A builder of overhead hoist transport vehicles, which carry closed wafer carriers along ceiling rails in chip factories, needs a drive wheel with a resilient tread. The wheel carries the vehicle, passes on drive and brake torque, and keeps rail-joint shocks from the wafers. Separate rollers steer. It must leave no marks on the rail, shed nothing, and wipe clean with water and isopropanol.

The drive flange exists. Its 102 g6 pilot is 30 mm long and its seat 138 mm across. Twelve class 10.9 M6 screws on a 120 mm circle, tightened to 14 N m, come from the service side and reach 12 mm past the seat. An 80 mm shaft comes from behind. The running face is centred 18.5 mm behind the seat. The service puller uses six M6 screws on a 160 mm circle, in line with every second flange screw, through spacers 8 mm across, with the same reach.

We make industrial wheels and rollers. We cast and mould elastomers, turn, mill, grind, weld and press-fit, and buy in forgings, castings, bearings, plating, anodising, heat treatment and laser cutting.

| Item | Target or limit |
|---|---|
| Volume | 400 a year, lots of 50 |
| Diameter, set by ride height | 250 ± 0.5 mm |
| Overall width | 62 mm at most |
| Rail | flat, 55 mm wide; wheel wanders 3 mm each way |
| Mass | 4.5 kg at most |
| Wheel load | 5 kN |
| Sinking under that load | 1.5 mm at most |
| Drive | 210 rpm continuous, 250 N m peak |
| Flange joint | no slip at twice peak torque |
| Run-out on the flange, pilot play included | 0.2 mm at most |
| Air | 15 to 55 °C |
| Resistance, flange to rail (site static limit) | 10⁹ Ω at most |
| Factory cost | €180 |
| Tooling | €8,000 in all |

# The design

**What the rail and the drive ask for**

The brief puts 5 kN on the wheel, and I size everything for that. The peak torque of 250 N m makes 250 / 0.125 = 2,000 N at the rail. A dry rail with friction of about 0.6 would hold 3,000 N at the rated load, so the tread normally grips. At 210 rpm the wheel rolls at 2.7 m/s, and it may do so all day in air at 55 °C. That last point looks like the hard one, because a soft tread heats itself from inside.

**How to carry a soft tread**

The wheel needs a stiff core and an elastic tread, and the first choice is how they join. A press-on tyre with a steel backing ring is easy to replace. A ring 5 mm thick at this diameter weighs about 1.4 kg, though, and displaces only 0.5 kg of aluminium. That would take the finished wheel to about 4.8 kg, over the limit. Casting the tread straight onto the core needs no ring and gives heat a short way out. When the tread wears, the core can be stripped, blasted and cast again. I cast it on.

The core is aluminium 6061-T6. The same shape in steel would weigh 9.1 kg. Even in aluminium a plain ring 218 mm across, 55 mm wide and bored 102 mm comes to 4.3 kg, or 5.0 kg with its tread. So I recess both sides by 16 mm and leave a 23 mm web. The web sits exactly under the middle of the tread, so the wheel load goes straight into it. With the hub face set back 9 mm as well, to meet the flange, the core weighs 3.14 kg and the tread about 0.72 kg, so the wheel comes to 3.9 kg.

**How thick the tread is**

I treat the tread as a bonded elastic layer. Polyurethane of 92 to 95 Shore A has a modulus near 30 MPa. Being bonded and wide roughly doubles that in compression, so I use 60 MPa. The sinking is U = (0.75 W t / (E S √(2b)))^(2/3). With 5,000 N, 16 mm of thickness, 41.7 mm of flat running face and a 125 mm radius, U is 1.3 mm, or 8% of the thickness. A 24 mm tread would sink 1.7 mm and miss the limit. An 8 mm tread would sink only 0.8 mm, which gives away cushioning at the rail joints and at least half the wear stock. I settle on 16 mm.

The running face is 44 mm wide between its corners. With 3 mm of wander each way it needs 50 mm of the 55 mm rail. At the bond the tread is 52 mm wide, so each side slopes in by 4 mm. The slope gives the squeezed material somewhere to bulge and eases the stress at the edge of the bond.

**Keeping the tread from cooking**

With a rolling resistance of 0.003 the loss is 0.003 × 5,000 × 2.7, about 40 W. I estimate that this warms the middle of the tread by 23 K, which makes 78 °C in the hottest air. That holds only for a grade with very low internal loss: an NDI polyester urethane with tan delta of 0.03 at most, good for 80 °C in steady running. An ordinary grade at 0.05 would rise by about 23 × 5/3 = 38 K and reach 93 °C. So I pay for the better polymer and save money elsewhere. It is an antistatic grade without carbon black, so it should leave no marks.

**Holding the tread to the rim**

Averaged round the rim, peak torque puts only 0.06 MPa on the bond. The real load sits above the contact patch, which is 2√(2 × 125 × 1.3) = 36 mm long. If the shear doesn't spread at all, it is 2,000 / (36 × 41.7) = 1.3 MPa. A lighter load shortens the patch. At 3.3 kN, the least that can pass peak torque without skidding, the shear is about 1.5 MPa. I allow 2 MPa for long life. But these are means over the patch. Pressure peaks in its middle, where the shear could be half as much again, 2.3 MPa. How far the tread's thickness spreads that must be worked out before release; if it stays over 2 MPa, the tread's section or grade must change.

I still want a mechanical key behind the primer. Five round grooves, 1 mm deep and 9 mm apart, hold the tread sideways. They are shallow enough for grit and primer to reach everywhere, and they trap no air. A straight knurl of 1.6 mm pitch on three of the lands between them holds against turning.

**Meeting the flange**

Half the width is 27.5 mm and the seat must lie 18.5 mm in front of the running centre, so the hub face is 9 mm behind the rim face. The bore is 102 H7. Its full diameter runs from 2 to 38 mm below the seat, so the 30 mm pilot never reaches the root radius. At the back a 4 mm lip closes the bore to 90 mm and clears the shaft by 5 mm all round. The pilot doesn't seat on the lip; the hub face is the only stop.

At 14 N m each screw pulls with about 11.5 kN. On an anodised face, with friction of 0.12 at a radius of 60 mm, twelve of them would hold 12 × 11,500 × 0.12 × 0.06 = 990 N m. The pilot has play, so the seat may have to carry the wheel load too. At 500 N m the torque takes 8.3 kN of friction, and weight and traction together 6.4 kN. Where both pull the same way, that makes 14.7 kN of the 16.6 kN that anodising would give, so screws that pull 12% low would already let the seat start to slip there.

So the hub face is plated with nickel that holds diamond grains, which bite into the flange's seat and leave fine prints in it. This plating isn't in the model yet. I take the seat to be steel and count on friction of 0.3. Screws that pull 30% low then still hold 12 × 8,050 × 0.3 = 29 kN, about twice the need.

The screws could go into steel inserts, but the aluminium thread sees only 11,500 / (π × 6 × 12 × 0.875) = 58 MPa, which 6061-T6 carries well. Plain tapped holes are cheaper. Each has 14 mm of full thread, is tapped 17 mm deep and drilled 19 mm. In the web that leaves 4 mm behind the full drill diameter, so the puller holes stay blind and a wipe finds no pockets behind. The web floor is flat from 150 to 169 mm across, enough for the 8 mm spacers.

**Making fifty at a time**

A forging or casting die would swallow the tooling money, so the core starts as sawn round bar. It is turned in two chuckings, with the hub face and bore cut in the same one so that they stay square. Our lathes have no face-grooving tool, so the recess floors are milled, and their corners get radii of 5 and 8 mm to suit the cutters. For milling, a 94 mm disc clamps the core on the lip, where a ledge 1.5 mm wide is left between the edge chamfer and the root radius. All the holes are drilled and tapped from the front.

The core is bead blasted and given 10 µm of sealed anodising so that it sheds no oxide. Hub face, bore, threads and rim are masked: the hub face for its plating, the bore for its fit, the rim for its bond, and bore and threads also to let charge through. The hub face alone is then plated, with the rest of the core masked.

The tread is poured into an open ring mould, the cheapest tool that does the job. The mould leaves stock for 2% shrinkage and for the meniscus. The tread is then turned true with the jaws on the core alone. The rim stands 1.5 mm proud of the tread on each side, so the tool never touches the anodised face.

**Order of work**

Inspect the core and plug its holes. Degrease and grit blast the rim, then prime it with 25 µm within two hours. Heat the core, centre it in the mould, pour at 110 °C, and post-cure for 24 hours. Let it rest a week, turn the tread, inspect, clean and bag. We supply no bought-in parts: the flange and its screws belong to the vehicle. There the flange's seat is wiped free of oil, the pilot goes into the bore, and the twelve screws are tightened crosswise with threadlocker.

**Check against the brief**

- Volume: not shown. Bar stock and an open mould suit lots of 50, but the moulds and hours for eight lots a year have to be worked out.
- Diameter: met at 250 mm, with ± 0.5 mm held in the final turning.
- Width: met, 55 mm against 62 mm.
- Rail: met, 50 mm used of 55 mm.
- Mass: met, 3.9 kg against 4.5 kg.
- Wheel load: rated at 5 kN by calculation; to be tested on a drum.
- Sinking: 1.3 mm estimated at 5 kN, against 1.5 mm; to be tested.
- Peak torque: open. Bond shear is 1.5 MPa on average and up to 2.3 MPa in mid-patch, against 2 MPa; the spread is to be worked out, and the bond to be tested with a peel strip from each lot.
- Flange joint: open until the model has the plating. With the wheel load on the seat as well, 500 N m takes 14.7 kN, and the plated face would hold 29 kN with the screws 30% low; to be tested before release, as the last section says.
- Run-out: met, 0.17 mm at worst against 0.2 mm, from 0.1 mm on the wheel and 0.07 mm of pilot play.
- Air and continuous running: to be tested. The hot end, 55 °C, is the weak spot. My estimate leaves 2 K and doesn't count heat from traction. I need the continuous torque from the builder to add it; if the sum passes 80 °C, the tread must be thinner or of a grade that stands more heat.
- Resistance: to be tested, since the charge has to cross the primer.
- Flange, shaft and puller fit: met; the pilot ends 8 mm short of the root radius, the shaft clears by 5 mm, and 14 mm of thread takes the 12 mm reach.
- Rail marks, shedding, wiping and shocks at rail joints: to be tested.
- Factory cost and tooling: not costed, and to be costed against €180 and €8,000 before release. Bar stock, plain threads, the open mould and a reusable core serve them; the low-loss polymer and the hub face's friction coating work against them.

One more trade-off: a cover or sensor ring in the front recess has to stand on spacers, because a wide flat ring would ride on the corner radii.

**A hub face still to be proved**

The friction of 0.3 is my assumption, and an oily or hardened seat would give less. The builder still has to tell us the seat's material and hardness, and whether it may be marked. No wheel should carry a vehicle overhead until the plated face has held 500 N m under the full wheel load, with the screws at their lowest pull.

design.py (build123d, millimetres) builds the pieces and their assembly, and ends with product, the parts list, where each made piece names the folder of its shop programs. Its other words: bodies: what moves as one, the first standing still; joins: how the copies of a body hold; order: each copy with the way it comes from, and how far; show: about six seconds of the product at work; stands: false if it is held, hung or bolted down; mounted: what a wall, door or bench holds; spins: how it spins; part_of: the larger machine; in_place: wound, tied or threaded where it sits; carries: the load of its use; yearly: how many are made in a year; spec: the ratings, loads, sizes and flows of such a product.

FILE: design.py
"""Polyurethane drive wheel: an aluminium core with a tread cast on its rim."""
from math import radians, tan

from build123d import *


# Both pieces turn about Z. The rim's front face is z = 0, and depths count from it.
WHEEL_D = 250
CORE_D = 218
WIDTH = 55
RIM_CHAMFER = 1

DISH_D = 190  # where the dish's wall meets the rim face
DISH_DEPTH = 16
DISH_SLOPE = 15
DISH_EDGE_R = 3
DISH_ROOT_R = 8

HUB_D = 140
HUB_DEPTH = 9
EDGE_R = 1
ROOT_R = 5

RECESS_D = 186  # a recess in the back leaves the web under the middle of the tread
RECESS_DEPTH = DISH_DEPTH

BORE_D = 102  # ISO 286 H7, for the g6 pilot of the drive flange, which ends short of the bore's root
BORE_TOLERANCE = 0.035  # H7, all above the size
BORE_ROOT_R = 4
LEAD_IN, LEAD_IN_ANGLE = 2, 15
LIP_D = 90
LIP_WIDTH = 4
LIP_CHAMFER = 0.5

# The front is the service side. The vehicle's shaft comes through the lip from behind, and its flange
# goes on from the front and drives the hub face by friction: class 10.9 screws, 12 deep, at 14 N m with
# threadlocker, hold four times the peak torque. Wheel and flange come off the shaft together.
# The outer ring of holes takes a puller, or a cover on spacers 8 across, which stand between the blends.
THREAD_D = 6  # ISO 261 M6
THREAD_PITCH = 1
THREAD_DEPTH = 14  # full thread
TAP_DEPTH = THREAD_DEPTH + 3 * THREAD_PITCH  # with the tap's lead
DRILL_D = THREAD_D - THREAD_PITCH
DRILL_DEPTH = TAP_DEPTH + 2 * THREAD_PITCH
MOUTH_D = 6.5
HUB_PCD, HUB_HOLES = 120, 12
WEB_PCD, WEB_HOLES = 160, 6
HOLE_RINGS = [(HUB_PCD, HUB_HOLES, HUB_DEPTH), (WEB_PCD, WEB_HOLES, DISH_DEPTH)]

GROOVES = 5  # shallow round grooves in the bond face key the tread sideways
GROOVE_PITCH = 9
GROOVE_R = 3
GROOVE_DEPTH = 1
GROOVE_Z = [GROOVE_PITCH * ((GROOVES - 1) / 2 - i) - WIDTH / 2 for i in range(GROOVES)]
KNURL_PITCH = 1.6  # a straight knurl, DIN 82 RAA, keys the tread against turning; drawn plain
KNURL_LANDS = 3  # between the grooves, counted from the front

# The tread is an antistatic NDI polyester urethane: 92 to 95 Shore A, 1e9 ohm at most from core to rail,
# tan delta 0.03 at most from 50 to 80 C, and good for 80 C in steady running.
TREAD_SETBACK = 1.5  # the rim stands proud of the tread on each side
RUNNING_WIDTH = 44
TREAD_EDGE_R = 1.5
RUN_OUT = 0.1  # of the running face to the bore

TURNED = 12
RATED_LOAD = 5000  # N, worked out and not drum-tested; it flattens the tread by 8%, and at full speed warms it by 23 K
TRACTION = 2000  # N at the rail, from a peak torque of 250 N m


def dish_radius(depth):
    """The radius of the dish's sloping wall at this depth."""
    return DISH_D / 2 - depth * tan(radians(DISH_SLOPE))


def corners(section, *points):
    """The vertices of a section at these (radius, z) points."""
    return [section.vertices().sort_by_distance(point)[0] for point in points]


def core_section():
    """Half the core's section, as (radius, z)."""
    rim, hub, recess, bore, lip = CORE_D / 2, HUB_D / 2, RECESS_D / 2, BORE_D / 2, LIP_D / 2
    mouth, floor = dish_radius(0), dish_radius(DISH_DEPTH)
    seat, web_front, web_back = -HUB_DEPTH, -DISH_DEPTH, RECESS_DEPTH - WIDTH
    shoulder, back = LIP_WIDTH - WIDTH, -WIDTH
    lead_in = [(bore + LEAD_IN * tan(radians(LEAD_IN_ANGLE)), seat), (bore, seat - LEAD_IN)]
    with BuildSketch() as section:
        Polygon(
            (rim, 0), (mouth, 0), (floor, web_front), (hub, web_front), (hub, seat),
            *lead_in, (bore, shoulder), (lip, shoulder), (lip, back),
            (hub, back), (hub, web_back), (recess, web_back), (recess, back), (rim, back),
            align=None)
        fillet(corners(section, (mouth, 0)), DISH_EDGE_R)
        fillet(corners(section, (floor, web_front)), DISH_ROOT_R)
        fillet(corners(section, (hub, web_front), (hub, web_back), (recess, web_back)), ROOT_R)
        fillet(corners(section, (hub, seat), (hub, back), (recess, back)), EDGE_R)
        fillet(corners(section, (bore, shoulder)), BORE_ROOT_R)
        chamfer(corners(section, (rim, 0), (rim, back)), RIM_CHAMFER)
        chamfer(corners(section, (lip, shoulder), (lip, back)), LIP_CHAMFER)
    return section.sketch


def groove_section():
    """The grooves of the bond face, as (radius, z)."""
    with BuildSketch() as section:
        with Locations([(CORE_D / 2 - GROOVE_DEPTH + GROOVE_R, z) for z in GROOVE_Z]):
            Circle(GROOVE_R)
    return section.sketch


def tread_section():
    """Half the tread's section outside the rim, as (radius, z)."""
    side = (WIDTH - RUNNING_WIDTH) / 2
    shoulders = [(WHEEL_D / 2, side - WIDTH), (WHEEL_D / 2, -side)]
    with BuildSketch() as section:
        Polygon((CORE_D / 2, TREAD_SETBACK - WIDTH), *shoulders, (CORE_D / 2, -TREAD_SETBACK), align=None)
        fillet(corners(section, *shoulders), TREAD_EDGE_R)
    return section.sketch


def make_core():
    with BuildPart() as core:
        with BuildSketch(Plane.XZ):
            add(core_section())
            add(groove_section(), mode=Mode.SUBTRACT)
        revolve(axis=Axis.Z)
        for pcd, count, depth in HOLE_RINGS:
            with Locations((0, 0, -depth)), PolarLocations(pcd / 2, count):
                CounterSinkHole(THREAD_D / 2, MOUTH_D / 2, THREAD_DEPTH, counter_sink_angle=90)
                Hole(DRILL_D / 2, DRILL_DEPTH)
    return core.part


def make_tread():
    with BuildPart() as tread:
        with BuildSketch(Plane.XZ):
            add(tread_section())
            add(groove_section())
        revolve(axis=Axis.Z)
    return tread.part


if __name__ == "__main__":
    upright = Location((0, 0, WHEEL_D / 2), (90, 0, TURNED))
    assembly = Compound(children=[
        upright * make_core(),  # Core-1
        upright * make_tread(),  # Tread-1
    ])

product = {
    "name": "Polyurethane drive wheel",
    "yearly": 400,
    "part_of": "overhead hoist transport vehicle",
    "pieces": {
        "Core": {"folder": "core", "material": "aluminium 6061-T6", "finish": "anodised aluminium"},
        "Tread": {"folder": "tread", "material": "cast polyurethane", "finish": "#c87a08 plastic"},  # the NDI polyester elastomer
    },
    "bodies": {"wheel": ["Core-1", "Tread-1"]},
    "joins": [["Tread-1", "Core-1", "overmould"]],  # bonded to the knurled, blasted and primed rim
    "spins": {"axis": [0, 1, 0], "at": [0, WIDTH / 2, WHEEL_D / 2]},  # it turns with the vehicle's flange and rolls on a rail
    "order": [{"put": ["Core-1"]}, {"put": ["Tread-1"], "in_place": "poured"}],
    "show": [{"move": {"spin": 500}, "seconds": 4}, {"move": {"spin": 360}, "seconds": 2}],
    "stands": False,
    "mounted": ["Core-1"],  # screwed to the vehicle's drive flange
    "carries": [{"on": ["Tread-1"], "newtons": RATED_LOAD, "way": [0, 0, 1]}],
    "spec": {
        "size": [WHEEL_D, WIDTH, WHEEL_D],
        "grams": 3900,
        "rpm": 210,
        "range_c": [15, 55],
        "loads": [
            {"on": "Tread-1", "newtons": RATED_LOAD, "way": [0, 0, 1], "at": [0, WIDTH / 2, 0]},
            {"on": "Tread-1", "newtons": TRACTION, "way": [1, 0, 0], "at": [0, WIDTH / 2, 0]},
        ],
        "mates": [
            ["Core-1", f"pilot bore {BORE_D} H7", [0, HUB_DEPTH, WHEEL_D / 2], [0, -1, 0]],
            *[["Core-1", f"PCD {pcd}", [0, depth, WHEEL_D / 2], [0, -1, 0]] for pcd, _, depth in HOLE_RINGS],
            ["Core-1", f"M{THREAD_D}"],
            ["Tread-1", "flat rail", [0, WIDTH / 2, 0], [0, 0, -1]],
        ],
    },
}
